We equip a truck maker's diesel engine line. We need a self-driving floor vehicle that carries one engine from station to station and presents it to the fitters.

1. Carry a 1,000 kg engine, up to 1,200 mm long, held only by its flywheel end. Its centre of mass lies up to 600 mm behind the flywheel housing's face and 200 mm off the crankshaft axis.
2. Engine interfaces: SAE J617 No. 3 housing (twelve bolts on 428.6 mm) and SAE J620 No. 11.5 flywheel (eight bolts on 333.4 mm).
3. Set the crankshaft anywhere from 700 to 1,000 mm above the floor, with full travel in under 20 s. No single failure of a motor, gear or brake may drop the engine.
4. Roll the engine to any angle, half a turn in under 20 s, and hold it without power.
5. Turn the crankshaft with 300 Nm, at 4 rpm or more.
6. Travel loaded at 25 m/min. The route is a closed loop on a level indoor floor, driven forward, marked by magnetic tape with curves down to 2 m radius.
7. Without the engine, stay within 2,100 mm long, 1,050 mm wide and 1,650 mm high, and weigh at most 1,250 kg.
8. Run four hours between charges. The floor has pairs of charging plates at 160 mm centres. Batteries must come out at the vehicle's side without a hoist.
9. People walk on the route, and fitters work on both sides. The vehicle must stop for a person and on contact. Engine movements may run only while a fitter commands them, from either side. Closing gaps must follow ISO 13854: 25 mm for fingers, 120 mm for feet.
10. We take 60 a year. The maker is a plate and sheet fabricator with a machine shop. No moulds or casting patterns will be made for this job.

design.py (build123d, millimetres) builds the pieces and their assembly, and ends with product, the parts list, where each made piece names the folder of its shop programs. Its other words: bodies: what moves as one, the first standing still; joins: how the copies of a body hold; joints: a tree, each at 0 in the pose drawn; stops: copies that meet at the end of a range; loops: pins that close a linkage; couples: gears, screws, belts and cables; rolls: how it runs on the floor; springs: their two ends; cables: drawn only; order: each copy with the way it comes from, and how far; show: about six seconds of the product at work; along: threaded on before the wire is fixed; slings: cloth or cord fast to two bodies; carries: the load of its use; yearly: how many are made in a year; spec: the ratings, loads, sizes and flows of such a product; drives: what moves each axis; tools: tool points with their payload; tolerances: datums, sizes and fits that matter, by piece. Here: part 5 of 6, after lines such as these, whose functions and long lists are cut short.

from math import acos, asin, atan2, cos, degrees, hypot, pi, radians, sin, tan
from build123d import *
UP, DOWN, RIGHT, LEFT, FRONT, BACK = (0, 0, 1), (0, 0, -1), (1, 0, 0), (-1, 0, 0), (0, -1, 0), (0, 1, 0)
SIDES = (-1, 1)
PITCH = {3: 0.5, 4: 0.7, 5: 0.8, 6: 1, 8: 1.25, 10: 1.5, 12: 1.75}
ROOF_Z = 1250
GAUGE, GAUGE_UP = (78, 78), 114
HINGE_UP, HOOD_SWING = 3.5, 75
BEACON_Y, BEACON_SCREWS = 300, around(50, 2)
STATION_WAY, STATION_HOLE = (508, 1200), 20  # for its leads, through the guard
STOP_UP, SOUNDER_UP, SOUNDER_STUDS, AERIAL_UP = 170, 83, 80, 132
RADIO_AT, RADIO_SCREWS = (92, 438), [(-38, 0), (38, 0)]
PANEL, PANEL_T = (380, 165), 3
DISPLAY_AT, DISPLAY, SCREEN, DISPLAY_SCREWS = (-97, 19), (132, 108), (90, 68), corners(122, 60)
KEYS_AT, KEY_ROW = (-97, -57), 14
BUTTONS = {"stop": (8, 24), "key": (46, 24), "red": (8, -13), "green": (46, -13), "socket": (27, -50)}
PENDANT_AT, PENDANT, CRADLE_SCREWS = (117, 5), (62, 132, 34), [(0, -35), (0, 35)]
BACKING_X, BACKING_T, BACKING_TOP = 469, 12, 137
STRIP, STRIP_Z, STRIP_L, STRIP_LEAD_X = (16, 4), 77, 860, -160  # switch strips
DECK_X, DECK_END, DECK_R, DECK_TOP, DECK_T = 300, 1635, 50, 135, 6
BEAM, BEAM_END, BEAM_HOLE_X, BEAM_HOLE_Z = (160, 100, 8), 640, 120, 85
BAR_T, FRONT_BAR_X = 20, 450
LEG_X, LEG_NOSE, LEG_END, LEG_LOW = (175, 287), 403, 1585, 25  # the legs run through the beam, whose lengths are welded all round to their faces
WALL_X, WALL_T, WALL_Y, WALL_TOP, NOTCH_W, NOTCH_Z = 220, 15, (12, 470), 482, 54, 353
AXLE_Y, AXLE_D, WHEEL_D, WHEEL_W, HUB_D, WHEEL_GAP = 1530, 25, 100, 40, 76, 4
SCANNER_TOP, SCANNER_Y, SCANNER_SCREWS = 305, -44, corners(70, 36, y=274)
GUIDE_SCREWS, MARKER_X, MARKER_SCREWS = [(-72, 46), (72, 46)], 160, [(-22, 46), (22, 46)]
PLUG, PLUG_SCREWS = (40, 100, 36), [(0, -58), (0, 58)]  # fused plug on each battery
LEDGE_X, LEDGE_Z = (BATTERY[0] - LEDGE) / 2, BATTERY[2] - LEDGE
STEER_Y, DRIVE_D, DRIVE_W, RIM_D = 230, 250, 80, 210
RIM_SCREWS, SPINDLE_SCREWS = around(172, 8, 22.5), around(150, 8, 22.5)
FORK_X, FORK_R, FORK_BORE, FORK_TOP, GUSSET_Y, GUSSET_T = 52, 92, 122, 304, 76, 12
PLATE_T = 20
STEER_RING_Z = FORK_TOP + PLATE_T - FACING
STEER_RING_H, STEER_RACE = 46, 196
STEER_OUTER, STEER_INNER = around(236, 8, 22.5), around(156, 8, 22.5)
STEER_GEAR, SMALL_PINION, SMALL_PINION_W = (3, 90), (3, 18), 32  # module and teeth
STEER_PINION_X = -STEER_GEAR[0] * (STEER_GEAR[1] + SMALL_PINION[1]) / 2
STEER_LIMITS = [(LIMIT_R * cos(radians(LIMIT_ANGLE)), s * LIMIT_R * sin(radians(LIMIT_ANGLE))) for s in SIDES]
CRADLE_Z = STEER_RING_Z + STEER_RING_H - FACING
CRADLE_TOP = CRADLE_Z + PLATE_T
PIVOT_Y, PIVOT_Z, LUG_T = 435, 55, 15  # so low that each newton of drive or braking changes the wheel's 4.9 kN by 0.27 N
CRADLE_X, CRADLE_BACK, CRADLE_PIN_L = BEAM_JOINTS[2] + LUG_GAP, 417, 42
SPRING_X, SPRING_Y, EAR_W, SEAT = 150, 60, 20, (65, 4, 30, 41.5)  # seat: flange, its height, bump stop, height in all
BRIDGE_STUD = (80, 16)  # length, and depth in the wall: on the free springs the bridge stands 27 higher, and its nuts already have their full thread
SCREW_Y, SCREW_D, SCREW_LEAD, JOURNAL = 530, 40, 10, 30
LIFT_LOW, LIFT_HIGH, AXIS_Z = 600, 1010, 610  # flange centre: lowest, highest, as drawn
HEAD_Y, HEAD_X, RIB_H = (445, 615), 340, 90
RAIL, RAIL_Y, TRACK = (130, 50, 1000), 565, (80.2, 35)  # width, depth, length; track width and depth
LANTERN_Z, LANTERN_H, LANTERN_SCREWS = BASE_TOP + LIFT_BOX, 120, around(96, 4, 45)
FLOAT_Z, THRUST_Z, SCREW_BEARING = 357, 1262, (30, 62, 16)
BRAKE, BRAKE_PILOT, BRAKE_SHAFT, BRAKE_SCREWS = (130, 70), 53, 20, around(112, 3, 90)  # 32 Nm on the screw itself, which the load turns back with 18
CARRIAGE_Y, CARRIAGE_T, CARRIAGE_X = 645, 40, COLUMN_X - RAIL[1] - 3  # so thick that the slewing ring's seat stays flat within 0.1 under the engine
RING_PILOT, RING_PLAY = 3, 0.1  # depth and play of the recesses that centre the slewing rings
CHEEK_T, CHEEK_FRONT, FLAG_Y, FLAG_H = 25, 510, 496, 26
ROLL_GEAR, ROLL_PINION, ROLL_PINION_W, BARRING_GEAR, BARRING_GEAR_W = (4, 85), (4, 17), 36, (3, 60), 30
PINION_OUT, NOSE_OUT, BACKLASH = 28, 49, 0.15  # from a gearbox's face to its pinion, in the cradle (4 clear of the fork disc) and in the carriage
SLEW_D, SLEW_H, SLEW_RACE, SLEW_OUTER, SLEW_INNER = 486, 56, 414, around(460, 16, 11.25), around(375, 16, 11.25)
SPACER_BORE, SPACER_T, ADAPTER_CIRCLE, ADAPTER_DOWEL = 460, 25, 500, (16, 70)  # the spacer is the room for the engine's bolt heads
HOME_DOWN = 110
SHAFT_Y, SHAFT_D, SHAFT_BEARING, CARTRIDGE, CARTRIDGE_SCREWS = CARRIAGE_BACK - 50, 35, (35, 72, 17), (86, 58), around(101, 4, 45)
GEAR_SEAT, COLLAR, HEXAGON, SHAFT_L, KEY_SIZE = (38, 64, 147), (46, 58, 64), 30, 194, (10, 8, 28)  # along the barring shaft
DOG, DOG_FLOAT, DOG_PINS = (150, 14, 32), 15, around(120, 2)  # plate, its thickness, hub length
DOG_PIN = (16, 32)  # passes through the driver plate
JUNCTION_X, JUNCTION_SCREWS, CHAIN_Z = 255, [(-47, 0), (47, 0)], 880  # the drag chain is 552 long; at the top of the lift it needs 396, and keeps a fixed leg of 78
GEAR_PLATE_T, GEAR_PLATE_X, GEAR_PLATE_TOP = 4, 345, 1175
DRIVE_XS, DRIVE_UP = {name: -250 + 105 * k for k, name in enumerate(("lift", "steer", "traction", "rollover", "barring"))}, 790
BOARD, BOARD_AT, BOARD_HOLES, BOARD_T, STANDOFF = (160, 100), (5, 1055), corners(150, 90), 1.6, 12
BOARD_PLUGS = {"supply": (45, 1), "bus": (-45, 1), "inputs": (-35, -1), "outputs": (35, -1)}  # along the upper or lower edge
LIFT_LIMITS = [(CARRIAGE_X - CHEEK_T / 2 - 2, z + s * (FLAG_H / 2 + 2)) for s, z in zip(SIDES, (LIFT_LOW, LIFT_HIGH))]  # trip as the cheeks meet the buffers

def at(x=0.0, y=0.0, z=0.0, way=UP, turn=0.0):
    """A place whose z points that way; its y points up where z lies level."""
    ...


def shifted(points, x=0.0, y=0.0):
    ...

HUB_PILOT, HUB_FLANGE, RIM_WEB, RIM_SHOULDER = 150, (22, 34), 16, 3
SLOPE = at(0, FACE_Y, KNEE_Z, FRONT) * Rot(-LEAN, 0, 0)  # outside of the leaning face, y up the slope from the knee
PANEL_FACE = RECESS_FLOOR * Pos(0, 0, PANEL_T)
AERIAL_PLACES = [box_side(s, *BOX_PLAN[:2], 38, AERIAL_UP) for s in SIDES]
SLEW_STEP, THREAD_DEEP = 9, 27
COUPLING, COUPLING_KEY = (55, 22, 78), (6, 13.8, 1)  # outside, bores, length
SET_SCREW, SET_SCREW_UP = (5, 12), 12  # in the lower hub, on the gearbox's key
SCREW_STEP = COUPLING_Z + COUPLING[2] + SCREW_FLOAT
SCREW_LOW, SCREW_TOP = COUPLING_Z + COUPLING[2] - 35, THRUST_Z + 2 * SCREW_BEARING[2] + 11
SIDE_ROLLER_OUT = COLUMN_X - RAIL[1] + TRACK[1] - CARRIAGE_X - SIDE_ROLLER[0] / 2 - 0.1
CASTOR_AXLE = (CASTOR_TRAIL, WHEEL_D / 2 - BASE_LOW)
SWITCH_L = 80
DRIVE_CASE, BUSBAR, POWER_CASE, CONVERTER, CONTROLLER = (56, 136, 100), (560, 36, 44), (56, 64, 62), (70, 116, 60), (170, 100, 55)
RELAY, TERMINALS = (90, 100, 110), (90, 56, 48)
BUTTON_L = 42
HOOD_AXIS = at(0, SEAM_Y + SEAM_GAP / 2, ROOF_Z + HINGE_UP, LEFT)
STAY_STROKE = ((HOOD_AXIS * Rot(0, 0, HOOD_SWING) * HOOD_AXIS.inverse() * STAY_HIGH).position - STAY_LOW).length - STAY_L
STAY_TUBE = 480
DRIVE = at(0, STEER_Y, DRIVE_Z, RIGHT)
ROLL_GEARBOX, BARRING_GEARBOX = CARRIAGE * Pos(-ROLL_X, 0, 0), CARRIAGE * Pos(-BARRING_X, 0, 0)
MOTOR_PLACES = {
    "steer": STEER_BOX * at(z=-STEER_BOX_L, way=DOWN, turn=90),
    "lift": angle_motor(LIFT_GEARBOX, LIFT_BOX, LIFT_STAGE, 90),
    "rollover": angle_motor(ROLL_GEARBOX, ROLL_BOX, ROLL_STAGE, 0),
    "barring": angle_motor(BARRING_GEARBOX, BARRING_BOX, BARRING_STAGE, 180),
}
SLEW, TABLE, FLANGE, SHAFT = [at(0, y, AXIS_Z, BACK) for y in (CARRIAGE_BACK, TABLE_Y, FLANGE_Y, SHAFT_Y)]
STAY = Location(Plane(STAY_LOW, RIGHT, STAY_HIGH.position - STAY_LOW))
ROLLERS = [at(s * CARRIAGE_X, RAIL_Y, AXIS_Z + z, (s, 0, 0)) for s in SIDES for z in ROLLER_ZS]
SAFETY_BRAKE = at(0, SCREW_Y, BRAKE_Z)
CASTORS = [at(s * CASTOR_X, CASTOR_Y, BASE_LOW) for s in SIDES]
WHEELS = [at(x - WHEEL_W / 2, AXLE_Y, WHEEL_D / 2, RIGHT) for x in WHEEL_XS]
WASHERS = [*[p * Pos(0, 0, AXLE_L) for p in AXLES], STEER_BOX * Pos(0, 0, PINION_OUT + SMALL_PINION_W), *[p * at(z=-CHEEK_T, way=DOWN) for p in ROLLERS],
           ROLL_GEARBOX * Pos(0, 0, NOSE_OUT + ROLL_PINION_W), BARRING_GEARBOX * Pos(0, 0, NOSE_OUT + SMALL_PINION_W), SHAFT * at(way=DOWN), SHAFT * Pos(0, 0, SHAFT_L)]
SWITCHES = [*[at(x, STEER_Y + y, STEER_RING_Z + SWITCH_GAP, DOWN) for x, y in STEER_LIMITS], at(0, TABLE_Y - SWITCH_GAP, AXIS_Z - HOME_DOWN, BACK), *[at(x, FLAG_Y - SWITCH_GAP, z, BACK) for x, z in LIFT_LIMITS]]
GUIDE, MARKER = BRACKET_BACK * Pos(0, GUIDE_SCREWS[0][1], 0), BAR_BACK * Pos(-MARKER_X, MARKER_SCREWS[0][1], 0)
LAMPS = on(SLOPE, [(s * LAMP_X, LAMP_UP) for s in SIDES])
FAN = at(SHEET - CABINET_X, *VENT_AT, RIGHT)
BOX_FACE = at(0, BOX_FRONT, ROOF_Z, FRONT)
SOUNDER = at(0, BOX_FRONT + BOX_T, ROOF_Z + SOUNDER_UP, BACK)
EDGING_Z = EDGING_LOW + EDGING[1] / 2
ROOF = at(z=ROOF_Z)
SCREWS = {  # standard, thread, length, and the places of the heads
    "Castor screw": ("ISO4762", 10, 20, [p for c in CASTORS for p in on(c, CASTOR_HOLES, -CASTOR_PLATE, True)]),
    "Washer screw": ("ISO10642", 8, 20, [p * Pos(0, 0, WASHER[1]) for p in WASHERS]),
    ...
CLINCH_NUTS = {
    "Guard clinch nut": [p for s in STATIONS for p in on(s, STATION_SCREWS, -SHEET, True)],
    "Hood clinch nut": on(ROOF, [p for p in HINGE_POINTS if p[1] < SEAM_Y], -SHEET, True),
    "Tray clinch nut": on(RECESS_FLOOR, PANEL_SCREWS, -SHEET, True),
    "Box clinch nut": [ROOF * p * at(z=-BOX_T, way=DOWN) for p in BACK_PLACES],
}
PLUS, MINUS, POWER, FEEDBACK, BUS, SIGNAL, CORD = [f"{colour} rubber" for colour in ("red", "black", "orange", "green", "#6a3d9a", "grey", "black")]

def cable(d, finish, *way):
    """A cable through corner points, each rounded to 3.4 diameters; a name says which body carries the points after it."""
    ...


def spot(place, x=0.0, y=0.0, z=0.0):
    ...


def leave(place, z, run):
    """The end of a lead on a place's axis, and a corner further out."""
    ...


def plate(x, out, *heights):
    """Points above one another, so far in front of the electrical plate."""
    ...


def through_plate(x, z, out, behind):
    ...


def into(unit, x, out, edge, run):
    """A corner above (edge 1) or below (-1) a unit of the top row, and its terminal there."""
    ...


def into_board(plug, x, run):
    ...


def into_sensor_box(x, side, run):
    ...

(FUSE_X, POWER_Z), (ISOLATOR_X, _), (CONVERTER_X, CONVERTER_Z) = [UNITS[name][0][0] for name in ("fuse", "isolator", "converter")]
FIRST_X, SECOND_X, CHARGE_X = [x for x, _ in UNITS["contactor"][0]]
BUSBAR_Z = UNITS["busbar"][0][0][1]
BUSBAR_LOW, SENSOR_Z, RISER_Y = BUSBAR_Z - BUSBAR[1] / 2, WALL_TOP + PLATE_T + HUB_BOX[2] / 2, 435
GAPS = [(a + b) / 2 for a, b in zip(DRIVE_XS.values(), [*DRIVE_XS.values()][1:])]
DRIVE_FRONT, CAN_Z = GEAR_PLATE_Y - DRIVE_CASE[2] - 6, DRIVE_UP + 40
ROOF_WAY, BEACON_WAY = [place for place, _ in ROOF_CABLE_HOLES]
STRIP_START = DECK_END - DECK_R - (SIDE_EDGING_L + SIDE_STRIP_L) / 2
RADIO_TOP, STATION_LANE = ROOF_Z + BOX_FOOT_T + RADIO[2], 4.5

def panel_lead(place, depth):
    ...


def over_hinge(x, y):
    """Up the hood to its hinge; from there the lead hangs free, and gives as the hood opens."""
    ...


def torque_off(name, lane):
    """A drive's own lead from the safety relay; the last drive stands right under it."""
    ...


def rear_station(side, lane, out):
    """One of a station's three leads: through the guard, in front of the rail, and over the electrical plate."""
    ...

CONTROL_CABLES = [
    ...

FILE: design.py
    cable(8, SIGNAL, *plate(CONVERTER_X + 10, 40, CONVERTER_Z + CONVERTER[1] / 2, 860), *plate(CONVERTER_X + 10, 60, 910, 950), *into("strip", 28, 35, -1, 25)),
    cable(6, SIGNAL, *into("strip", -39, 30, 1, 50)[::-1], *into("relay", -4, 30, 1, 28)),
    cable(6, SIGNAL, *into("strip", -27, 20, 1, 62)[::-1], *into_board("supply", 0, 40)),
    cable(6, SIGNAL, *into("strip", -15, 36, 1, 76)[::-1], *into("controller", 20, 36, 1, 54)),
    cable(6, BUS, *into("controller", 60, 14, 1, 26)[::-1], *into_board("bus", 0, 26)),
    cable(6, BUS, *into("controller", -49, 30, -1, 28)[::-1], *plate(DRIVE_XS["lift"] - 14, 130, BOARD_AT[1] - 78, CAN_Z), (DRIVE_XS["lift"] - 14, DRIVE_FRONT, CAN_Z)),
    *[cable(6, BUS, *[(x + s * 38.5, DRIVE_FRONT - out, CAN_Z) for s, out in ((-1, 0), (-1, 24), (1, 24), (1, 0))]) for x in GAPS],
    *[cable(5, SIGNAL, *torque_off(name, 7 * k)) for k, name in enumerate(reversed(DRIVE_XS))],
    *[cable(5, SIGNAL, *plate(x - 10, 52, POWER_Z + POWER_CASE[1] / 2, 612), *plate(gap, 68, 690, 955), *end) for x, gap, end in (
        (FIRST_X, GAPS[1], [*plate(60, 68, 975), *into("relay", -16, 68, -1, 30)]), (SECOND_X, GAPS[3] - 12, into("relay", -16, 50, -1, 14)), (CHARGE_X, GAPS[3] + 12, into_board("outputs", 18, 16)))],  # coils
    cable(5, SIGNAL, *leave(SWITCHES[3], -SWITCH_L, -49), *plate(LIFT_LIMITS[0][0], 76, 965), *plate(50, 76, 965), *into_board("inputs", 18, 22)),
    cable(5, SIGNAL, *leave(SWITCHES[4], -SWITCH_L, -22), (LIFT_LIMITS[1][0] - 30, 385, 985), *plate(215, 40, 958), *plate(10, 40, 958), *into_board("inputs", 10, 30)),
    cable(5, SIGNAL, *through_plate(JUNCTION_X, CHAIN_Z, 118, HEAD_Y[0])[::-1], *plate(JUNCTION_X, 118, 935), *plate(30, 112, 935), *into_board("inputs", 26, 42)),  # home switch
    *[cable(4, SIGNAL, *rear_station(s, lane, out), *into("relay", x, out, 1, STATION_WAY[1] + STATION_LANE * lane - BOARD_AT[1] - RELAY[1] / 2))
      for s, lane, x, out in ((-1, 1, 12, 82), (1, 1, 24, 70), (-1, 0, -30, 88), (1, 0, 36, 82))],  # stop buttons, enabling buttons
    *[cable(4, SIGNAL, *rear_station(s, -1, 94), *plate(lane, 94, STATION_WAY[1] - STATION_LANE, low), *into_board("inputs", x, BOARD_AT[1] - BOARD[1] / 2 - low)) for s, lane, x, low in ((-1, -100, -27, 988), (1, -90, -21, 978))],
    cable(6, BUS, *into("controller", 76, 30, 1, 26)[::-1], *into("relay", -26, 30, 1, 26)),
    cable(5, FEEDBACK, *plate(DRIVE_XS["traction"] + 17, 84, DRIVE_UP + DRIVE_CASE[1] / 2, 895), *into("relay", -6, 84, -1, 110)),  # wheel speed
    cable(5, POWER, *leave(SAFETY_BRAKE * at(z=BRAKE[1] - 14, way=LEFT), BRAKE[0] / 2, 30), (ROOF_WAY[0] - 25, ROOF_WAY[1] - 8, 1340), (ROOF_WAY[0] - 11, ROOF_WAY[1] - 6, 1290),
          (ROOF_WAY[0] - 11, ROOF_WAY[1] - 6, 1222), (ROOF_WAY[0] + 5, 378, 1180), *into("relay", 2, 72, 1, 72)),
]
SENSOR_CABLES = [
    cable(6, SIGNAL, (0, -5, SCANNER_TOP), *into_sensor_box(0, -1, 40)),
    cable(5, BUS, spot(GUIDE, -56, 13, 14), (56, 38, 150), (56, 0, 260), (56, 0, 545), (-20, 130, 590), *plate(GAPS[0] + 6, 160, 700, 900), *into("controller", 10, 40, -1, 45)),
    cable(5, BUS, spot(MARKER, 0, 15, 14), (MARKER_X, 34, 150), (76, 0, 300), (76, 0, 555), (-20, 130, 602), *plate(GAPS[0] - 6, 166, 712, 900), *into("controller", -10, 40, -1, 45)),
    cable(4, SIGNAL, (STRIP_LEAD_X, STRIP[1] - BACKING_T, STRIP_Z), (STRIP_LEAD_X, 40, STRIP_Z), (STRIP_LEAD_X, 40, 150), (-76, 0, 300), *into_sensor_box(-76, -1, 35)),
    cable(5, SIGNAL, "cradle", *leave(SWITCHES[0], -SWITCH_L, -30), "frame", (-18, 135, 470), *into_sensor_box(-18, 1, 50)),
    cable(5, SIGNAL, "cradle", *leave(SWITCHES[1], -SWITCH_L, -70), "frame", *into_sensor_box(-40, 1, 110)),
    *[cable(4, SIGNAL, (s * (DECK_X + 2), STRIP_START, EDGING_Z), (s * (DECK_X + 2), 730, EDGING_Z), (s * (DECK_X + 6), BEAM_END + 60, BEAM_HOLE_Z + 5), (s * (BEAM_HOLE_X + 4), BEAM_END + 60, BEAM_HOLE_Z),
            (s * (BEAM_HOLE_X + 4), RISER_Y + 6, BEAM_HOLE_Z), (s * (BEAM_HOLE_X + 4), RISER_Y + 6, 450), (s * 70, 330, 490), *into_sensor_box(s * 70, 1, 60)) for s in SIDES],
    cable(4, SIGNAL, (0, DECK_END, EDGING_Z - 4), (0, LEG_END - 40, EDGING_Z - 8), (4 - BEAM_HOLE_X, 1400, BEAM_HOLE_Z), (4 - BEAM_HOLE_X, RISER_Y + 6, BEAM_HOLE_Z), (4 - BEAM_HOLE_X, RISER_Y + 6, 440),
          (-56, 330, 485), *into_sensor_box(-56, 1, 60)),
    cable(9, SIGNAL, (70, SPRING_Y, SENSOR_Z + 15), (70, SPRING_Y, 570), *plate(GAPS[3], 147, 660, 955), *into("relay", 4, 100, -1, 34)),
    cable(9, SIGNAL, (-70, SPRING_Y, SENSOR_Z + 15), (-70, SPRING_Y, 570), *plate(GAPS[1], 147, 660, 900), *plate(-45, 70, 955), *into_board("inputs", -14, 34)),
]
COVER_CABLES = [  # each ends in a plug
    *[cable(5, SIGNAL, "hood", *leave(LAMPS[k], -45, -50), *over_hinge(x, 266), (x, 266, 975), *plate(30 + 14 * k, 130, 975), *into_board("outputs", 7 * k - 18, 30)) for k, x in enumerate((-170, 160))],
    cable(4, SIGNAL, "hood", *leave(SLOPE * Pos(0, GAUGE_UP, 0), -30, -74), spot(SLOPE, -30, 380, -104), *over_hinge(-30, 282), (-30, 282, BUSBAR_Z), *plate(GAPS[2], BUSBAR[2] + 30, BUSBAR_Z), *plate(GAPS[2], BUSBAR[2], BUSBAR_Z)),
    cable(4, SIGNAL, spot(FAN, 45, 60, 20), spot(FAN, 45, 120, 20), *plate(-300, 160, 968), *plate(0, 100, 968), *into_board("outputs", -4, 36)),
    cable(7, BUS, "hood", *panel_lead(DISPLAY_AT, 42), *over_hinge(-110, 285), *plate(-185, 140, 969), *into("controller", 30, 30, -1, 36)),
    cable(4, SIGNAL, "hood", *panel_lead(KEYS_AT, PANEL_T + 3), spot(PANEL_FACE, KEYS_AT[0] + 25, KEYS_AT[1], -62), *panel_lead((DISPLAY_AT[0] + 25, -15), 27)[:0:-1], spot(PANEL_FACE, DISPLAY_AT[0] + 25, -15, -42)),
    cable(6, SIGNAL, "hood", *panel_lead(BUTTONS["stop"], BUTTON_L), *over_hinge(8, 326), (40, 326, 1120), (90, 326, 1165), *into("relay", -14, 95, 1, 45)),
    cable(5, SIGNAL, "hood", *panel_lead(BUTTONS["key"], BUTTON_L), *over_hinge(90, 280), *plate(205, 140, 980), *into("strip", -30, 35, -1, 47)),
    *[cable(5, SIGNAL, "hood", *panel_lead(BUTTONS[name], BUTTON_L), *over_hinge(lane, 305), *plate(x + BOARD_AT[0] + BOARD_PLUGS["inputs"][0], 120, 985), *into_board("inputs", x, 20))
      for name, lane, x in (("red", -16, -5), ("green", 46, 3))],
    cable(4, SIGNAL, "hood", *panel_lead((BUTTONS["green"][0] + 6, BUTTONS["green"][1]), BUTTON_L), *over_hinge(120, 300), (130, 300, 1150), *into("relay", 4, 100, 1, 45)),  # reset
    cable(6, BUS, "hood", *panel_lead(BUTTONS["socket"], BUTTON_L), *over_hinge(27, 294), *plate(-140, 147, 957), *into("controller", 60, 30, -1, 46)),
    cable(4, SIGNAL, "hood", *panel_lead((BUTTONS["key"][0] + 6, BUTTONS["key"][1]), BUTTON_L), *over_hinge(105, 290), (150, 290, 1160), *into("relay", 22, 102, 1, 55)),  # selector
    cable(4, SIGNAL, "hood", *panel_lead((BUTTONS["socket"][0] + 6, BUTTONS["socket"][1]), BUTTON_L), *over_hinge(36, 316), (80, 316, 1135), *into("relay", -30, 104, 1, 30)),  # the pendant's enabling switch
    cable(5, CORD, "hood", *[spot(PANEL_FACE, *p) for p in ((PENDANT_AT[0], -77, 24), (PENDANT_AT[0], -86, 24), (100, -106, 42))]),
    cable(16, CORD, "hood", *[spot(PANEL_FACE, *p) for p in ((100, -106, 42), (88, -194, 42), (34, -194, 40))]),
    cable(5, CORD, "hood", *[spot(PANEL_FACE, *p) for p in ((34, -194, 40), (8, -194, 40), (26, -130, 58), (*BUTTONS["socket"], 58), (*BUTTONS["socket"], 36))]),
    cable(6, SIGNAL, *leave(BOX_FACE * Pos(0, STOP_UP, 0), -BUTTON_L, -24), (ROOF_WAY[0] + 9, 445, ROOF_Z + STOP_UP), (ROOF_WAY[0] + 9, ROOF_WAY[1] + 5, 1300), (ROOF_WAY[0] + 9, ROOF_WAY[1] + 5, 1200), *into("relay", -14, 60, 1, 90)),
    cable(4, SIGNAL, *leave(SOUNDER, 26, 22), (ROOF_WAY[0], ROOF_WAY[1] - 9, ROOF_Z + SOUNDER_UP), (ROOF_WAY[0], ROOF_WAY[1] - 9, 1190), *plate(105, 48, 1170, 988), *into_board("outputs", 4, 17)),
    cable(7, BUS, (*RADIO_AT, RADIO_TOP), (*RADIO_AT, RADIO_TOP + 30), (ROOF_WAY[0] - 8, 424, RADIO_TOP + 30), (ROOF_WAY[0] - 8, ROOF_WAY[1] + 4, 1290), (ROOF_WAY[0] - 8, ROOF_WAY[1] + 4, 1200), *into("controller", -10, 22, 1, 85)),
    cable(3, CORD, *leave(ROOF * AERIAL_PLACES[0], -14, -50), (0, 458, ROOF_Z + AERIAL_UP - 12), (RADIO_AT[0] - 20, RADIO_AT[1] + 12, RADIO_TOP + 16), (RADIO_AT[0] - 20, RADIO_AT[1] + 12, RADIO_TOP)),
    cable(3, CORD, *leave(ROOF * AERIAL_PLACES[1], -14, -28), (RADIO_AT[0] + 22, RADIO_AT[1] + 2, RADIO_TOP)),
    cable(5, CORD, (42, BEACON_Y, ROOF_Z + 9), (62, BEACON_Y, ROOF_Z + 9)),
    cable(5, CORD, (124, BEACON_Y, ROOF_Z + 9), (150, BEACON_Y, ROOF_Z + 9), (215, 312, ROOF_Z + 28), (*BEACON_WAY, ROOF_Z + 24), (*BEACON_WAY, 1180), *plate(117, 22, 1170, 978), *into_board("outputs", 11, 27)),
]


# ---------------------------------------------------------------- the product

YELLOW, GREY, BLACK = "#f2c20a paint", "#33363a paint", "black plastic"
S235, S355, DC01, C45 = "mild steel S235", "structural steel S355", "steel DC01", "steel C45"


def each(name, *numbers):
    """Copies of a piece: the first so many, or a range of them."""
    first, last = numbers if len(numbers) == 2 else (1, numbers[0] if numbers else len(SCREWS[name][3]))
    return [f"{name}-{k}" for k in range(first, last + 1)]


def one(*names):
    return [f"{name}-1" for name in names]


def made(material, finish, *names):
    return {name: {"folder": name.lower().replace(" ", "_"), "material": material, "finish": finish} for name in names}


def bought(name, **pieces):
    """The parts of one unit, each as finish, grams and perhaps its threads."""
    return {piece.replace("_", " "): {"bought": name, "finish": v[0], "grams": v[1], **({"threads": v[2]} if len(v) > 2 else {})} for piece, v in pieces.items()}


def threads(d, start, end, points=((0, 0),), male=False, pitch=None):
    return [{"male": male, "d": d, "pitch": pitch or PITCH[d], "from": [x, y, start], "to": [x, y, end]} for x, y in points]


def shaft_end(end):
    return threads(8, end, end - 20)


def put(names, way=None, travel=60):
    names = [names] if isinstance(names, str) else names
    return {"put": names, "from": list(way), "travel": travel} if way else {"put": names}


def drive_in(name, *numbers):
    """Screws that go in together along their own axis."""
    names = each(name, *numbers)
    way = Plane(SCREWS[name][3][int(names[0].rpartition("-")[2]) - 1]).z_dir
    return put(names, [round(v, 4) for v in way], SCREWS[name][2] + 5)


def group(name, *steps):
    return {"group": name, "steps": list(steps)}


def against(way):
    return tuple(-v for v in way)


def hinge(name, parent, place, moves=None, **more):
    axis = Plane(place)
    return {"name": name, "type": "hinge", "on": parent, "moves": moves or name, "at": list(axis.origin), "axis": [round(v, 6) for v in axis.z_dir], **more}


def join(kind, first, others):
    return [[first, other, kind] for other in ([others] if isinstance(others, str) else others)]


def pairs(kind, firsts, seconds):
    return [[a, b, kind] for a, b in zip(firsts, seconds)]


BUTTON_THREAD = threads(22, -1, -16, male=True, pitch=1.5)
PIECES = {
    **made(S355, YELLOW, "Base plate", "Bay wall", "Column", "Right column", "Head plate", "Head rib", "Carriage plate", "Cheek", "Nut bracket"),
    **made(S355, GREY, "Cross beam", "Beam spacer", "Beam end", "Beam cap", "Front arm", "Front bar", "Pivot leg", "Leg", "Tail bar", "Deck plate", "Edge shelf", "Fork plate", "Fork gusset", "Fork disc",
           "Cradle", "Cradle lug", "Cradle gusset", "Spring bridge"),
    **made(S235, GREY, "Edge rail", "Lead shelf"),
    **made(S235, YELLOW, "Housing post", "Stay lug", "Buffer post", "Head post", "Tray guide", "Hinge beam"),
    **made(S355, "blackened steel", "Turntable", "Spacer ring", "Driver plate"),
    **made(C45, "blackened steel", "Wheel hub", "Axle", "Drive rim", "Pivot pin", "Cradle pin", "Stop post", "Thrust housing", "Thrust cap", "Lantern", "Trunnion block", "Engine flange", "Barring housing", "Dog plate"),
    **made(C45, "steel", "Rail"),
    **made("free-cutting steel 11SMnPb30", "blackened steel", "Hub spacer", "Axle spacer", "End washer", "Spring seat", "Shaft spacer"),
    **made("alloy steel 42CrMo4", "steel", "Barring shaft", "Barring wheel"),
    **made("case-hardening steel 16MnCr5", "steel", "Small pinion", "Rollover pinion"),
    **made("phosphor bronze", "bronze", "Pivot bush"),
    **made("spring steel", "blackened steel", "Drive spring", "Dog spring"),
    **made("acetal (POM)", BLACK, "Tray runner"),
    **made(DC01, YELLOW, "Hood", "Recess tray", "Left side panel", "Right side panel", "Roof", "Left guard", "Right guard", "Guard wing", "Guard strip", "Left housing", "Right housing",
           "Side cover", "Front cover", "Bulkhead", "Mast shield", "Box wall", "Box back", "Box lid", "Box foot"),
    **made("galvanised steel DX51D", "zinc steel", "Electrical plate"),
    **made("stainless steel 304", "stainless steel", "Battery tray", "Battery strap", "Sensor bracket"),
    **made("aluminium 5052-H32", "aluminium", "Tread plate", "Name plate"),
    **made("aluminium 5052-H32", "#8d979c paint", "Control plate"),
    **made("aluminium 6061-T6", "black paint", "Bumper backing"),
    **made("foam", "#3b3b41 plastic", "Bumper", "Side edging", "Rear edging", "Corner edging"),
    **made("PA12", BLACK, "Pendant cradle", "Hand pocket"),
    **made("FR4", "green plastic", "IO board"),
    **{name: {"bought": f"{standard} M{d}x{length}"} for name, (standard, d, length, _) in SCREWS.items()},
    **{name: {"bought": "CLINCH M4"} for name in CLINCH_NUTS},
    **{name: {"bought": size} for name, size in {
        "Shell clinch nut": "CLINCH M5", "Housing clinch nut": "CLINCH M5", "Stud nut": "ISO4032 M4", "Strap nut": "ISO4032 M6",
        "Bridge stud": f"ROD M8x{BRIDGE_STUD[0]}", "Bridge nut": "ISO7040 M8", "Coupling screw": f"ISO4026 M{SET_SCREW[0]}x{SET_SCREW[1]}",
        "Switch nut": "ISO4035 M12x1", "Aerial nut": "ISO4035 M8x1", "Standoff": f"STANDOFF M3x{STANDOFF}", "Rail dowel": "ISO2338 12x32",
        "Adapter dowel": f"ISO2338 {ADAPTER_DOWEL[0]}x{ADAPTER_DOWEL[1]}", "Dog pin": f"ISO2338 {DOG_PIN[0]}x{DOG_PIN[1]}", "Wheel bearing inner": "BEARING 6005", "Wheel bearing outer": "BEARING 6005"}.items()},
    "Stud": {"bought": "STUD M4x12", "finish": YELLOW},
    "Strap stud": {"bought": "STUD M6x15", "finish": "stainless steel"},
    "Fan stud": {"bought": "STUD M4x40", "finish": YELLOW},
    **bought("wheel hub servo motor 48 V 1 kW 1500 rpm with spring brake and encoder, planetary reducer 40:1 on tapered rollers",
             Traction_spindle=(GREY, 3600, threads(10, FORK_X, 40, SPINDLE_SCREWS)), Traction_output=(GREY, 8200, threads(8, *HUB_FLANGE, RIM_SCREWS)), Hub_bearing_cone=("steel", 330), Hub_bearing_cup=("steel", 220),
             Hub_seal=("black rubber", 50), Traction_stator=("black paint", 5200), Traction_rotor=("steel", 2100), Traction_brake=("zinc steel", 1100), Traction_encoder=(BLACK, 150)),
    **bought("servo gearmotor 48 V 400 W 3000 rpm with absolute encoder, planetary gearbox 50:1", Steer_gearbox=("aluminium", 2300), Steer_output=("steel", 600, shaft_end(PINION_OUT + SMALL_PINION_W - 0.5)),
             Steer_stator=("black paint", 1000), Steer_rotor=("steel", 400), Steer_encoder=("#b3201c plastic", 120)),
    **bought("servo gearmotor 48 V 1 kW 3000 rpm with 4 Nm spring brake and absolute encoder, bevel gearbox 15:1", Lift_gearbox=(GREY, 9000, threads(6, 0, -14, LANTERN_SCREWS)), Lift_output=("steel", 1100),
             Lift_stator=("black paint", 2500), Lift_rotor=("steel", 1100), Lift_brake=("zinc steel", 800), Lift_encoder=("#b3201c plastic", 160)),
    **bought("servo gearmotor 48 V 750 W 3000 rpm with 2.4 Nm spring brake and absolute encoder, bevel planetary gearbox 300:1, 500 Nm (750 peak), splined output", Rollover_gearbox=(GREY, 16000),
             Rollover_output=("steel", 2400, shaft_end(NOSE_OUT + ROLL_PINION_W - 0.5)), Rollover_stator=("black paint", 2000), Rollover_rotor=("steel", 850), Rollover_brake=("zinc steel", 800), Rollover_encoder=("#b3201c plastic", 160)),
    **bought("servo gearmotor 48 V 400 W 3000 rpm with encoder, bevel planetary gearbox 180:1 with clutch and 95 Nm torque limiter", Barring_gearbox=(GREY, 5500),
             Barring_output=("steel", 850, shaft_end(NOSE_OUT + SMALL_PINION_W - 0.5)), Barring_stator=("black paint", 1000), Barring_rotor=("steel", 400), Barring_encoder=("#b3201c plastic", 120)),
    **bought("sealed four-point slewing ring bearing 276 x 120 x 46, outer gear module 3, 90 teeth", Steer_gear_ring=("steel", 8000, threads(12, 0, THREAD_DEEP, STEER_OUTER)),
             Steer_inner_ring=("steel", 5900, threads(12, STEER_RING_H, STEER_RING_H - THREAD_DEEP, STEER_INNER))),
    **bought("sealed four-point slewing ring bearing 486 x 334 x 56, inner gear module 4, 85 teeth, 14 kNm in tilt, counterbored", Slewing_outer_ring=("steel", 16700),
             Slewing_gear_ring=("steel", 15500, threads(12, SLEW_H, SLEW_H - THREAD_DEEP, SLEW_INNER))),
    **bought("ball screw 40 x 10 with machined ends, flange nut DIN 69051 with wipers and safety nut",
             Ball_screw=("steel", 9000, threads(JOURNAL, SCREW_STEP, FLOAT_Z, male=True, pitch=1.5) + threads(JOURNAL, SCREW_TOP, SCREW_TOP - 11, male=True, pitch=1.5)),
             Ball_nut=("steel", 1400), Safety_nut=("bronze", 350)),
    **bought("ball bearing 6206-2RS", Floating_bearing_inner=("steel", 70), Floating_bearing_outer=("steel", 130)),
    **bought("angular-contact ball bearing 7206 B-2RS", Thrust_bearing_inner=("steel", 70), Thrust_bearing_outer=("steel", 130)),
    **bought("ball bearing 6207-2RS", Shaft_bearing_inner=("steel", 100), Shaft_bearing_outer=("steel", 190)),
    **bought("self-locking shaft nut KM6 M30x1.5", Locknut=("steel", 45, threads(JOURNAL, 0, 7, pitch=1.5))),
    **bought("jaw coupling size 24, keyed bores 22",
             Coupling=("aluminium", 520, [{"male": False, "d": SET_SCREW[0], "pitch": PITCH[SET_SCREW[0]], "from": [COUPLING[0] / 2, 0, SET_SCREW_UP], "to": [COUPLING_KEY[1], 0, SET_SCREW_UP]}])),
    **bought("spring-applied double-disc safety brake 24 V 40 W, 32 Nm, keyed bore 20", Safety_brake=("zinc steel", 4300), Brake_rotor=("steel", 600)),
    **bought("neodymium pot magnet 20 x 6 with countersunk hole, 80 N", Dog_magnet=("zinc steel", 13)),
    **bought("parallel key DIN 6885 A 10x8x28", Key=("steel", 16)),
    **bought("coated fabric bellows 56 x 76, 70 to 600 long", Bellows=("black fabric", 120)),
    **bought("coated fabric bellows 56 x 76, 110 to 700 long", Lower_bellows=("black fabric", 150)),
    **bought("pleated way cover of coated fabric with stiffened folds, 694 wide, 130 to 640 long", Mast_apron=("black fabric", 700)),
    **bought("rubber buffer 30 x 15 with M8 stud", Buffer=("black rubber", 25, threads(8, 0, -12, male=True))),
    **bought("polyurethane buffer 40 x 50 with M8 stud, 100 J", Landing_buffer=("black rubber", 75, threads(8, 0, -12, male=True))),
    **bought("rubber buffer 20 x 35 with M6 stud", Hood_stop=("black rubber", 18, threads(6, 0, -12, male=True))),
    **bought("press-on tyre 250 x 80 x 210, polyurethane on a steel band, 1200 kg", Drive_tyre=("#8a4b26 plastic", 3200)),
    **bought("press-on tyre 100 x 40 x 76, polyurethane on a steel band, 450 kg", Wheel_tyre=("#8a4b26 plastic", 360)),
    **bought("laminated shim 25 x 31 x 6, peeled to fit", Axle_shim=("stainless steel", 8)),
    **bought("laminated shim 20 x 34 x 5, peeled to fit", Pivot_shim=("stainless steel", 11)),
    **bought("two-way cable clamp block, 7 and 12", Cable_clamp=(BLACK, 25)),

    **bought("combined mast roller bearing 80 mm, 48 kN, its axial roller set by an eccentric", Roller_stud=("steel", 720, threads(8, 1 - CHEEK_T, 20 - CHEEK_T)), Roller_ring=("steel", 700), Side_roller=("steel", 50)),
    **bought("swivel castor 100 x 40 polyurethane, 500 kg", Castor_plate=("zinc steel", 1300), Castor_fork=("zinc steel", 900), Castor_wheel=("#8a4b26 plastic", 1000)),
    **bought("inductive proximity switch M12x1 24 V, flush, 4 mm", Proximity_switch=("chrome", 45, threads(12, -2, 8 - SWITCH_L, male=True, pitch=1))),
    **bought("junction box IP65 with glands and terminals", Junction_box=("#8d979c plastic", 380)),
    **bought("sealed lithium iron phosphate battery 24 V 100 Ah, 200 A, charge 100 A, for two in series, with protection circuit, thermistors and terminal covers",
             Battery=("#55595e paint", 26000, threads(6, LEDGE_Z, LEDGE_Z - 12, shifted(PLUG_SCREWS, LEDGE_X)))),
    **bought("self-adhesive EPDM foam strip 30 x 6", Battery_pad=("black foam", 8)),
    **bought("folding chest handle 124 x 68, weld-on", Tray_handle=("stainless steel", 140)),
    **bought("two-pole battery plug and socket 160 A 80 V with 150 A fuse", Battery_plug=("#8d979c plastic", 320)),
    **bought("sprung charging brush 100 A, copper-graphite in epoxy holder", Brush_holder=("#7a5a30 plastic", 650), Charging_brush=("copper", 900)),
    **bought("magnetic tape guide sensor 24 V with CAN, offset in 1 mm steps", Guide_sensor=(BLACK, 220)),
    **bought("RFID floor marker reader 24 V with CAN", Marker_reader=(BLACK, 80)),
    **bought("safety laser scanner 24 V 8 W, 102 x 152 x 106", Scanner_body=("#dcd51e plastic", 750, [{"male": False, "d": 5, "pitch": 0.8, "from": [x, BAR_T - SCANNER_Y, z - SCANNER_TOP], "to": [x, BAR_T - SCANNER_Y - 12, z - SCANNER_TOP]} for x, z in SCANNER_SCREWS]),
             Scanner_window=(BLACK, 380), Scanner_cap=("#dcd51e plastic", 60), Scanner_display=(BLACK, 1)),
    **bought("sensor distribution box 12 ports 24 V", Sensor_box=(BLACK, 300)),
    **bought("servo drive 48 V 30 A (60 A peak) with CAN, safe torque off and safe brake control", Servo_drive=("#2c3e57 paint", 950)),
    **bought("two-pole shrouded busbar with fused ways 48 V 160 A", Busbar=("#c9662a plastic", 1500)),
    **bought("fuse holder with fuse 125 A 80 V", Fuse=(BLACK, 250)),
    **bought("battery isolator switch 48 V 200 A", Isolator=("#b3201c plastic", 350)),
    **bought("DC contactor 48 V 150 A, coil 24 V", Contactor=(BLACK, 600)),
    **bought("precharge resistor 22 ohm 50 W in aluminium case", Precharge_resistor=("aluminium", 110)),
    **bought("DC converter 48 V to 24 V 360 W with 15 A inlet fuse", Converter=("aluminium", 750)),
    **bought("vehicle controller 24 V 20 W with CAN and Ethernet", Controller=("aluminium", 1300)),
    **bought("top-hat rail EN 60715 35 x 7.5", Mounting_rail=("zinc steel", 70)),
    **bought("programmable safety relay 24 V with CAN: 32 inputs for contacts, OSSD and 8k2 strips, speed and direction monitor, 8 two-channel outputs 2 A, PL e", Safety_relay=("#dcd51e plastic", 680)),
    **bought("terminal strip 15 ways with fused feeds", Terminal_strip=("#8d979c plastic", 260)),
    **bought("rubber grommet for a 44 hole", Grommet=("black rubber", 8)),
    **bought("rubber grommet for a 25 hole", Beam_grommet=("black rubber", 4)),
    **bought("rubber grommet for a 20 hole", Guard_grommet=("black rubber", 2)),
    **bought("rubber grommet for a 12 hole", Roof_grommet=("black rubber", 1)),
    **bought("flush control station 24 V with emergency stop, two-channel three-position enabling button and five push buttons", Rear_station=("#8d979c plastic", 290), Rear_stop_button=("#b3201c plastic", 20)),
    **bought("filter cassette 180 x 124", Filter=("#55595e plastic", 60)),
    **bought("fan 120 mm 24 V 5 W with finger guard", Fan=(BLACK, 160)),
    **bought("butt hinge 80 x 40", Roof_leaf=("stainless steel", 40), Hood_leaf=("stainless steel", 35)),
    **bought("gas spring 530 to 790, 300 N, damped both ways, that latches open", Stay_tube=("zinc steel", 380), Stay_rod=("zinc steel", 230)),
    **bought("shoulder screw ISO 7379 8 x 12", Stay_pin=("blackened steel", 12, threads(6, 0, -11, male=True))),
    **bought("flush headlamp 24 V 10 W", Lamp_case=("#33363a plastic", 110), Lamp_reflector=("chrome", 40), Lamp_bulb=("#55595e plastic", 10), Lamp_lens=("clear", 25)),
    **bought("snap-in battery gauge 48 V", Battery_gauge=(BLACK, 70), Gauge_window=("#c01a28 plastic", 2)),
    **bought("colour display 24 V 6 W", Display=("#1d2428 plastic", 420, threads(4, 0, 6.5, DISPLAY_SCREWS)), Display_glass=("#d9e6d5 plastic", 25)),
    **bought("keypad with 24 keys", Keypad=("#26343a plastic", 50)),
    **bought("emergency stop button 22 mm, 32 head, two break contacts", Panel_stop_button=("#b3202c plastic", 45, BUTTON_THREAD)),
    **bought("emergency stop button 22 mm, 72 head, two break contacts", Stop_button=("#b3202c plastic", 110, BUTTON_THREAD)),
    **bought("key selector switch 22 mm 24 V, five positions, positive-opening contacts", Key_switch=(BLACK, 50, BUTTON_THREAD)),
    **bought("lit push button 22 mm 24 V, red", Red_button=("#8f1420 plastic", 30, BUTTON_THREAD)),
    **bought("lit push button 22 mm 24 V, green", Green_button=("#1fa34c plastic", 30, BUTTON_THREAD)),
    **bought("keyed 10-pin panel socket 22 mm with plug", Pendant_socket=("chrome", 60, BUTTON_THREAD)),
    **bought("ring nut M22x1.5", Ring_nut=(BLACK, 4, threads(22, 0, 6, pitch=1.5))),
    **bought("hand-held pendant 24 V with keypad, display and two-channel three-position enabling switch", Pendant=("#78838a plastic", 220), Pendant_keys=("#b9c4c9 plastic", 10), Pendant_display=("#4f8a4a plastic", 3)),
    **bought("sounder 24 V 2 W", Sounder=(BLACK, 90)),
    **bought("wireless LAN client 24 V 5 W", Radio=("#2c3e57 paint", 280)),
    **bought("stub aerial 2.4 GHz with bulkhead socket", Aerial=(BLACK, 20, threads(8, -1, -14, male=True, pitch=1))),
    **bought("amber beacon 24 V 5 W", Beacon_base=("#2a1d1a plastic", 110, threads(5, 0, 12, BEACON_SCREWS)), Beacon_dome=("#ff9a12 plastic", 70)),
    **bought("in-line plug 24 V", Beacon_plug=(BLACK, 20)),
    **bought("safety switch strip 16 x 4 with 8k2 end resistor, 3 N, 860 long", Bumper_strip=("black rubber", 70)),
    **bought("safety switch strip 16 x 4 with 8k2 end resistor, 802 long", Side_strip=("black rubber", 65)),
    **bought("safety switch strip 16 x 4 with 8k2 end resistor, 693 long", Rear_strip=("black rubber", 56)),
}
for material, names in {"fabric": ("Bellows", "Lower bellows", "Mast apron"), "foam": ("Battery pad",),
                        "rubber": ("Grommet", "Beam grommet", "Guard grommet", "Roof grommet", "Buffer", "Landing buffer", "Hood stop")}.items():
    for name in names:
        PIECES[name]["material"] = material
for name, (thick, points) in {"Cradle": (PLATE_T, STEER_LIMITS), "Carriage plate": (CARRIAGE_T - RING_PILOT, [(0, -HOME_DOWN)]), "Electrical plate": (GEAR_PLATE_T, LIFT_LIMITS)}.items():
    PIECES[name]["threads"] = threads(12, thick, 0, points, pitch=1)  # for the proximity switches

TRACTION_CASE = one("Traction spindle", "Traction stator", "Traction brake", "Traction encoder") + each("Hub bearing cone", 2)
TRACTION_HUB = one("Traction output", "Hub seal") + each("Hub bearing cup", 2)
STEER_CASE = one("Steer gearbox", "Steer stator", "Steer encoder")
LIFT_CASE = one("Lift gearbox", "Lift stator", "Lift brake", "Lift encoder")
ROLL_CASE = one("Rollover gearbox", "Rollover stator", "Rollover brake", "Rollover encoder")
BARRING_CASE = one("Barring gearbox", "Barring stator", "Barring encoder")
LAMP_PARTS = ("case", "reflector", "bulb", "lens")


def end_washer(k):
    return [f"End washer-{k}", f"Washer screw-{k}"]


def washer_on(k):
    return put(f"End washer-{k}", [round(v, 4) for v in Plane(WASHERS[k - 1]).z_dir], 20), drive_in("Washer screw", k, k)


def bearing(name, k):
    return [f"{name} inner-{k}", f"{name} outer-{k}"]


def pin_in(name, k, way):
    return put(name, way, CRADLE_PIN_L + 5), drive_in("Pin screw", 3 * k - 2, 3 * k)


BODIES = {
    "frame": ["Base plate-1"],
    "cradle": [*one("Cradle", "Steer inner ring"), *STEER_CASE, *each("Cradle lug", 2), *each("Cradle gusset", 2), *each("Pivot bush", 2), *each("Stop post", 2), *each("Spring seat", 2), *each("Seat screw", 2),
               *each("Cradle screw"), *each("Steer gearbox screw"), *each("Proximity switch", 2), *each("Switch nut", 2)],
    "steering": [*one("Fork plate", "Fork disc", "Lead shelf", "Cable clamp", "Steer gear ring"), *each("Fork gusset", 2), *TRACTION_CASE, *each("Spindle screw"), *each("Clamp screw"), *each("Fork screw")],
    "drive wheel": [*one("Drive rim", "Drive tyre"), *TRACTION_HUB, *each("Rim screw")],
    "traction rotor": one("Traction rotor"),
    "steer pinion": [*one("Small pinion", "Steer output"), *end_washer(3)],
    "steer rotor": one("Steer rotor"),
    "screw": [*one("Ball screw", "Coupling", "Coupling screw", "Lift output", "Floating bearing inner", "Brake rotor"), *each("Thrust bearing inner", 2), *each("Locknut", 2)],
    "lift rotor": one("Lift rotor"),
    "carriage": [*one("Carriage plate", "Mast shield", "Trunnion block", "Ball nut", "Safety nut", "Slewing outer ring", "Barring housing", "Junction box"), *ROLL_CASE, *BARRING_CASE, *each("Cheek", 2), *each("Nut bracket", 2),
                 *each("Shield screw"), *each("Pivot pin", 2), *each("Pin screw", 7, 12), *each("Roller stud", 4), *each("End washer", 4, 7), *each("Washer screw", 4, 7), *each("Shaft bearing outer", 2), *each("Nut screw"),
                 *each("Rollover gearbox screw"), *each("Barring gearbox screw"), *each("Cartridge screw"), *each("Slewing ring screw"), *each("Junction screw", 2), "Proximity switch-3", "Switch nut-3"],
    "turntable": [*one("Slewing gear ring", "Turntable", "Spacer ring", "Engine flange"), *each("Adapter dowel", 2), *each("Turntable screw"), *each("Spacer screw"), *each("Adapter screw")],
    "rollover pinion": [*one("Rollover pinion", "Rollover output"), *end_washer(8)],
    "rollover rotor": one("Rollover rotor"),
    "barring shaft": [*one("Barring shaft", "Barring wheel", "Key", "Shaft spacer"), *each("Shaft bearing inner", 2), *end_washer(10), *end_washer(11)],
    "dog": [*one("Dog plate", "Driver plate"), *each("Dog pin", 2), *each("Dog magnet", 4), *each("Magnet screw")],
    "barring pinion": ["Small pinion-2", "Barring output-1", *end_washer(9)],
    "barring rotor": one("Barring rotor"),
    "hood": [*one("Hood", "Recess tray", "Hand pocket", "Stay lug", "Battery gauge", "Gauge window", "Control plate", "Display", "Display glass", "Keypad", "Panel stop button", "Key switch", "Red button",
                  "Green button", "Pendant socket", "Pendant cradle", "Pendant", "Pendant keys", "Pendant display"), "Stay pin-2", *each("Hood leaf", 2), *each("Hinge screw")[::2], *each("Hood clinch nut", 4),
             *each("Tray clinch nut", 4), *each("Stud", 6), *each("Stud nut", 6), *each("Ring nut", 5), *[f"Lamp {part}-{k}" for part in LAMP_PARTS for k in (1, 2)],
             *each("Panel screw"), *each("Display screw"), *each("Keypad screw"), *each("Pendant cradle screw")],
    "stay": one("Stay tube"),
    "stay rod": one("Stay rod"),
    **{f"hood screw {k}": [f"Hood screw-{k}"] for k in (1, 2)},
    **{f"castor {k}": [f"Castor fork-{k}"] for k in (1, 2)},
    **{f"castor wheel {k}": [f"Castor wheel-{k}"] for k in (1, 2)},
    **{f"rear wheel {k}": [f"Wheel hub-{k}", f"Wheel tyre-{k}", *each("Wheel bearing outer", 2 * k - 1, 2 * k)] for k in range(1, 5)},
    **{f"roller {k}": [f"Roller ring-{k}"] for k in range(1, 5)},
    **{f"side roller {k}": [f"Side roller-{k}"] for k in range(1, 5)},
}


def cradle_angle(ahead, z, meets):
    """How far the cradle turns until an edge, so far ahead of the springs, comes from one height to another."""
    reach = PIVOT_Y - SPRING_Y + ahead
    return int(100 * degrees(atan2(z - PIVOT_Z, reach) - asin((meets - PIVOT_Z) / hypot(reach, z - PIVOT_Z)))) / 100


CRADLE_RANGE = [cradle_angle(SEAT[2] / 2 - 1, CRADLE_TOP + SEAT[3], WALL_TOP - SEAT[3]), cradle_angle(EAR_W / 2, CRADLE_Z, NOTCH_Z)]
HOOD_SCREWS_OUT = {f"hood screw {k}": 360 * (SCREWS["Hood screw"][2] + 1) / PITCH[5] for k in (1, 2)}
LIFT_RANGE = [LIFT_LOW - AXIS_Z, LIFT_HIGH - AXIS_Z]
JOINTS = [
    hinge("cradle", "frame", at(0, PIVOT_Y, PIVOT_Z, RIGHT), range=CRADLE_RANGE),
    hinge("steering", "cradle", at(0, STEER_Y, STEER_RING_Z + STEER_RING_H / 2), range=[-90, 90]),
    hinge("traction", "steering", DRIVE, "drive wheel"),
    hinge("traction rotor", "steering", DRIVE * Pos(0, 0, 100)),
    hinge("steer pinion", "cradle", at(STEER_PINION_X, STEER_Y, CRADLE_TOP)),
    hinge("steer rotor", "cradle", MOTOR_PLACES["steer"]),
    {"name": "lift", "type": "slide", "on": "frame", "moves": "carriage", "at": [0, RAIL_Y, AXIS_Z], "axis": list(UP), "range": LIFT_RANGE},
    hinge("screw", "frame", at(0, SCREW_Y, THRUST_Z)),
    hinge("lift rotor", "frame", MOTOR_PLACES["lift"]),
    hinge("rollover", "carriage", SLEW * Pos(0, 0, SLEW_H / 2), "turntable", range=[-180, 180]),
    hinge("rollover pinion", "carriage", ROLL_GEARBOX),
    hinge("rollover rotor", "carriage", MOTOR_PLACES["rollover"]),
    hinge("barring", "carriage", SHAFT * Pos(0, 0, CARTRIDGE[1] / 2), "barring shaft"),
    hinge("barring pinion", "carriage", BARRING_GEARBOX),
    hinge("barring rotor", "carriage", MOTOR_PLACES["barring"]),
    {"name": "dog", "type": "slide", "on": "barring shaft", "moves": "dog", "at": [0, SHAFT_Y + SHAFT_L - DOG[2] / 2, AXIS_Z], "axis": list(FRONT), "range": [0, DOG_FLOAT]},
    *[hinge(name, "frame", place, type="screw", pitch=PITCH[5], range=[0, out], comes_out=True) for (name, out), place in zip(HOOD_SCREWS_OUT.items(), SCREWS["Hood screw"][3])],
    hinge("hood", "frame", HOOD_AXIS, range=[0, HOOD_SWING], after=HOOD_SCREWS_OUT, holds_by=one("Stay tube", "Stay rod")),
    hinge("stay", "frame", STAY * at(way=RIGHT)),
    hinge("stay rod", "stay", STAY * Pos(0, 0, STAY_TUBE), type="slide", range=[0, STAY_STROKE]),
    *[hinge(f"castor {k}", "frame", place * Pos(0, 0, -20)) for k, place in enumerate(CASTORS, 1)],
    *[hinge(f"castor wheel {k}", f"castor {k}", place * at(0, *CASTOR_AXLE, RIGHT)) for k, place in enumerate(CASTORS, 1)],
    *[hinge(f"rear wheel {k}", "frame", place * Pos(0, 0, WHEEL_W / 2)) for k, place in enumerate(WHEELS, 1)],
    *[hinge(f"roller {k}", "carriage", place * Pos(0, 0, 18)) for k, place in enumerate(ROLLERS, 1)],
    *[hinge(f"side roller {k}", "carriage", place * at(0, 0, SIDE_ROLLER_OUT, RIGHT)) for k, place in enumerate(ROLLERS, 1)],
]


def geared(follows, drive, ratio, *between, unit=False):
    return {"follows": follows, "drive": drive, "ratio": ratio, "between": list(between), **({"unit": True} if unit else {})}


COUPLES = [
    geared("traction rotor", "traction", 40, "Traction rotor-1", "Traction output-1", unit=True),
    geared("steer pinion", "steering", -STEER_GEAR[1] / SMALL_PINION[1], "Small pinion-1", "Steer gear ring-1"),
    geared("steer rotor", "steer pinion", 50, "Steer rotor-1", "Steer output-1", unit=True),
    geared("screw", "lift", -360 / SCREW_LEAD, "Ball screw-1", "Ball nut-1", unit=True),
    geared("lift rotor", "screw", 15, "Lift rotor-1", "Lift output-1", unit=True),
    geared("rollover pinion", "rollover", ROLL_GEAR[1] / ROLL_PINION[1], "Rollover pinion-1", "Slewing gear ring-1"),
    geared("rollover rotor", "rollover pinion", 300, "Rollover rotor-1", "Rollover output-1", unit=True),
    geared("barring pinion", "barring", -BARRING_GEAR[1] / SMALL_PINION[1], "Small pinion-2", "Barring wheel-1"),
    geared("barring rotor", "barring pinion", 180, "Barring rotor-1", "Barring output-1", unit=True),
]

WASHER_SHAFTS = [*each("Axle", 2), "Steer output-1", *each("Roller stud", 4), *one("Rollover output", "Barring output", "Barring shaft", "Barring shaft")]
LEGS = each("Pivot leg", 2) + each("Leg", 2)
JOINS = [  # MAG fillet welds on the frame, TIG welds ground flush on the covers
    *join("weld", "Cross beam-1", each("Pivot leg", 2)),
    *[weld for a, b in (("Pivot leg", "Beam spacer"), ("Beam spacer", "Leg"), ("Leg", "Beam end"), ("Beam end", "Beam cap"), ("Front arm", "Beam spacer"), ("Front arm", "Leg"), ("Edge rail", "Leg"),
                        ("Cradle gusset", "Cradle lug"), ("Tray handle", "Battery tray")) for weld in pairs("weld", each(a, 2), each(b, 2))],
    *join("weld", "Front bar-1", each("Front arm", 2)),
    *join("weld", "Base plate-1", [*one("Cross beam", "Column", "Right column"), *LEGS, *each("Housing post", 4), *each("Tray guide", 4), *[copy for name in ("Beam spacer", "Beam end", "Front arm", "Bay wall", "Buffer post") for copy in each(name, 2)]]),
    *join("weld", "Tail bar-1", [*LEGS, "Edge shelf-1"]),
    *join("weld", "Deck plate-1", [*LEGS, "Tail bar-1", *each("Edge rail", 2)]),
    *join("weld", "Edge shelf-1", each("Edge rail", 2)),
    *join("weld", "Fork plate-1", [*one("Fork disc", "Lead shelf"), *each("Fork gusset", 2)]),
    *join("weld", "Fork disc-1", each("Fork gusset", 2)),
    *join("weld", "Cradle-1", each("Cradle lug", 2) + each("Cradle gusset", 2)),
    *join("weld", "Head plate-1", ["Head rib-1", *each("Head post", 2)]),
    *join("weld", "Carriage plate-1", each("Cheek", 2) + each("Nut bracket", 2)),
    *join("weld", "Roof-1", one("Left side panel", "Right side panel")),
    *join("weld", "Hinge beam-1", one("Roof", "Left side panel", "Right side panel")),
    *pairs("weld", one("Left guard", "Right guard"), each("Guard wing", 2)),
    *join("weld", "Hood-1", one("Recess tray", "Stay lug")),
    *join("weld", "Box wall-1", one("Box lid", "Box foot")),
    *pairs("press", ["Drive tyre-1", *each("Wheel tyre", 4)], ["Drive rim-1", *each("Wheel hub", 4)]),
    *[[f"Wheel bearing outer-{k}", f"Wheel hub-{(k + 1) // 2}", "press"] for k in range(1, 9)],
    *pairs("press", each("Pivot bush", 2), each("Cradle lug", 2)),
    *join("press", "Column-1", each("Rail dowel", 2)),
    *join("press", "Right column-1", each("Rail dowel", 3, 4)),
    *join("press", "Turntable-1", each("Adapter dowel", 2)),
    *join("press", "Dog plate-1", each("Dog pin", 2)),
    *join("press", "Barring shaft-1", ["Barring wheel-1", *each("Shaft bearing inner", 2)]),
    *join("press", "Electrical plate-1", each("Standoff", 4)),
    *[[f"Battery tray-{(k + 1) // 2}", f"Strap stud-{k}", "press"] for k in range(1, 5)],
    *join("press", "Guard wing-1", each("Guard clinch nut", 2)),
    *join("press", "Guard wing-2", each("Guard clinch nut", 3, 4)),
    *join("press", "Hood-1", each("Hood clinch nut", 4) + each("Stud", 6)),
    *join("press", "Recess tray-1", each("Tray clinch nut", 4)),
    *join("press", "Box wall-1", each("Box clinch nut", 4) + each("Stud", 7, 8)),
    *join("press", "Left side panel-1", ["Shell clinch nut-1", *each("Fan stud", 4)]),
    *join("press", "Right side panel-1", "Shell clinch nut-2"),
    *join("press", "Left housing-1", each("Housing clinch nut", 7)),
    *join("press", "Right housing-1", each("Housing clinch nut", 8, 14)),
    *join("snap", "Cross beam-1", each("Beam grommet", 8)),
    *join("snap", "Box foot-1", "Grommet-2"),
    *join("snap", "Mounting rail-1", one("Safety relay", "Terminal strip")),
    *join("snap", "Electrical plate-1", "Grommet-1"),
    *pairs("snap", one("Left guard", "Right guard"), each("Guard grommet", 2)),
    *join("snap", "Roof-1", "Roof grommet-1"),
    *join("snap", "Hood-1", "Battery gauge-1"),
    *join("glue", "Battery gauge-1", "Gauge window-1"),
    *join("press", "Ball nut-1", "Safety nut-1"),  # spigoted and pinned by its maker
    *pairs("glue", each("Battery pad", 2), each("Battery strap", 2)),
    *[[f"Bridge stud-{k}", f"Bay wall-{(k + 1) // 2}", "glue"] for k in range(1, 5)],  # stud-locking compound
    *pairs("glue", each("Washer screw"), WASHER_SHAFTS),  # thread-locking compound; the other screws of drive unit, lift and carriage have it too and are not listed
    *pairs("rests", each("Battery", 2), each("Battery tray", 2)),  # between the tray's four walls, under the strap's foam pad
    *join("rests", "Pendant-1", "Pendant cradle-1"),
    *join("magnet", "Driver plate-1", each("Dog magnet", 4)),
    *join("rests", "Beacon plug-1", "Roof-1"),
    *join("glue", "Bumper backing-1", one("Bumper", "Bumper strip")),
    *join("glue", "Left housing-1", "Name plate-1"),
    *join("glue", "Bellows-1", one("Head plate", "Ball nut")),  # the end flanges of both bellows and of the apron hold by hook-and-loop tape
    *join("glue", "Lower bellows-1", one("Lantern", "Safety nut")),
    *join("glue", "Mast apron-1", one("Tread plate", "Carriage plate")),
    *[[f"{name}-{k}", f"Edge rail-{k}", "glue"] for name in ("Side edging", "Corner edging", "Side strip") for k in (1, 2)],
    *[[name, rail, "glue"] for name in one("Rear edging", "Rear strip") for rail in each("Edge rail", 2)],
]

ORDER = [
    # welded frame and stand
    put("Cross beam-1"), *[put(f"{name}-{k}", way) for name in ("Pivot leg", "Beam spacer", "Leg", "Beam end", "Beam cap") for k, way in ((1, LEFT), (2, RIGHT))],
    put(each("Front arm", 2), FRONT, 100), put("Front bar-1", FRONT), put("Tail bar-1", BACK), put("Edge shelf-1", BACK), put("Base plate-1", UP),
    put("Edge rail-1", BACK, 900), put("Edge rail-2", BACK, 900), put("Deck plate-1", UP), put(each("Bay wall", 2), UP), put(one("Column", "Right column"), UP), put(each("Housing post", 4) + each("Buffer post", 2) + each("Tray guide", 4), UP),
    # wheels and floor-level electrics
    put(each("Beam grommet", 4), FRONT, 20), put(each("Beam grommet", 5, 8), BACK, 20),
    *[step for k in range(1, 5) for step in (
        group(f"wheel {k}", put(f"Wheel hub-{k}"), put(f"Wheel tyre-{k}", LEFT), put(bearing("Wheel bearing", 2 * k - 1), LEFT, 20), put(f"Hub spacer-{k}", RIGHT, 40), put(bearing("Wheel bearing", 2 * k), RIGHT, 20)),
        put(f"@wheel {k}", DOWN, 120))],
    put(each("Axle spacer", 2) + each("Axle shim", 4), DOWN, 100), put("Axle-1", LEFT, 150), put("Axle-2", RIGHT, 150), *washer_on(1), *washer_on(2),
    *[put([f"Castor plate-{k}", f"Castor fork-{k}", f"Castor wheel-{k}"], DOWN, 150) for k in (1, 2)], drive_in("Castor screw"),
    *[put([f"Brush holder-{k}", f"Charging brush-{k}"], DOWN, 130) for k in (1, 2)], drive_in("Brush screw"),
    group("scanner", put(one("Scanner body", "Scanner window", "Scanner cap", "Scanner display")), put("Sensor bracket-1", BACK), drive_in("Scanner screw")),
    put("@scanner", UP, 200), drive_in("Bracket screw"), put(one("Guide sensor", "Marker reader"), BACK), drive_in("Floor sensor screw"),
    group("bumper", put("Bumper backing-1"), put("Bumper strip-1", FRONT), put("Bumper-1", FRONT)), put("@bumper", FRONT, 150), drive_in("Bumper screw"),
    # drive unit
    group("cradle", put("Cradle-1"), put("Cradle lug-1", LEFT), put("Cradle lug-2", RIGHT), put(each("Cradle gusset", 2), BACK), put("Pivot bush-1", RIGHT, 25), put("Pivot bush-2", LEFT, 25),
          put(each("Spring seat", 2), UP), drive_in("Seat screw", 2), put(each("Stop post", 2), DOWN), drive_in("Cradle screw", 9, 10)),
    group("drive wheel", put("Drive rim-1"), put("Drive tyre-1", LEFT, 100)),
    group("hub drive", put([*TRACTION_CASE, *TRACTION_HUB, "Traction rotor-1"]), put("@drive wheel", LEFT, 100), drive_in("Rim screw")),
    group("steer gearmotor", put([*STEER_CASE, *one("Steer output", "Steer rotor")]), put("Small pinion-1", DOWN), *washer_on(3)),
    group("drive unit", put("Fork plate-1"), put("Fork disc-1", UP), put(each("Fork gusset", 2), RIGHT, 100), put("Lead shelf-1", LEFT), put(one("Steer gear ring", "Steer inner ring"), UP), drive_in("Fork screw"),
          put("@hub drive", LEFT, 300), drive_in("Spindle screw"), put("Cable clamp-1", RIGHT), drive_in("Clamp screw"),
          put("@cradle", UP, 100), drive_in("Cradle screw", 8), put("@steer gearmotor", UP, 90), drive_in("Steer gearbox screw"),
          put(each("Proximity switch", 2), UP, 70), put(each("Switch nut", 2), UP, 30)),
    put("@drive unit", UP, 520), put(each("Pivot shim", 2), DOWN), *pin_in("Cradle pin-1", 1, RIGHT), *pin_in("Cradle pin-2", 2, LEFT), put(each("Drive spring", 2), UP, 120),
    group("bridge", put("Spring bridge-1"), put(each("Spring seat", 3, 4), DOWN), drive_in("Seat screw", 3, 4), put("Sensor box-1", UP), drive_in("Sensor box screw")),
    put(each("Bridge stud", 4), UP, 25), put("@bridge", UP, 80), put(each("Bridge nut", 4), UP, 50),  # the nuts draw the springs down, in turn
    # stand and lift drive
    put(each("Rail dowel", 2), RIGHT, 40), put(each("Rail dowel", 3, 4), LEFT, 40), put("Rail-1", RIGHT), drive_in("Rail screw", 12), put("Rail-2", LEFT), drive_in("Rail screw", 13, 24),
    put(each("Landing buffer", 2), UP, 30), put([*LIFT_CASE, *one("Lift output", "Lift rotor")], UP, 400), drive_in("Lift gearbox screw"), put("Coupling-1", UP), put("Coupling screw-1", RIGHT, 20), put("Lantern-1", UP, 100), drive_in("Lantern screw"),
    put("Bulkhead-1", UP, 400), drive_in("Bulkhead screw", 4), drive_in("Bulkhead screw", 5, 6),
    put(each("Tray runner", 2), LEFT, 260), put(each("Tray runner", 3, 4), RIGHT, 260), drive_in("Runner screw"), put(each("Hood stop", 2), FRONT, 20),
    # carriage
    group("lift screw", put(one("Ball screw", "Ball nut", "Safety nut")), put("Trunnion block-1", UP, 770), drive_in("Nut screw"), put("Lower bellows-1", DOWN, 360),
          put(bearing("Floating bearing", 1), DOWN, 70), put("Locknut-1", DOWN)),
    group("geared shaft", put("Barring shaft-1"), put("Key-1", LEFT, 20), put("Barring wheel-1", BACK, 140)),
    group("barring cartridge", put("Barring housing-1"), put(bearing("Shaft bearing", 1), FRONT, 30), put("Shaft spacer-1", BACK), put(bearing("Shaft bearing", 2), BACK, 30),
          put("@geared shaft", BACK, 70), *washer_on(10)),
    group("rollover gearmotor", put([*ROLL_CASE, *one("Rollover output", "Rollover rotor")]), put("Rollover pinion-1", BACK), *washer_on(8)),
    group("barring gearmotor", put([*BARRING_CASE, *one("Barring output", "Barring rotor")]), put("Small pinion-2", BACK), *washer_on(9)),
    group("dog", put("Dog plate-1"), put(each("Dog pin", 2), BACK, 20), put(each("Dog magnet", 4), BACK, 20), drive_in("Magnet screw")),
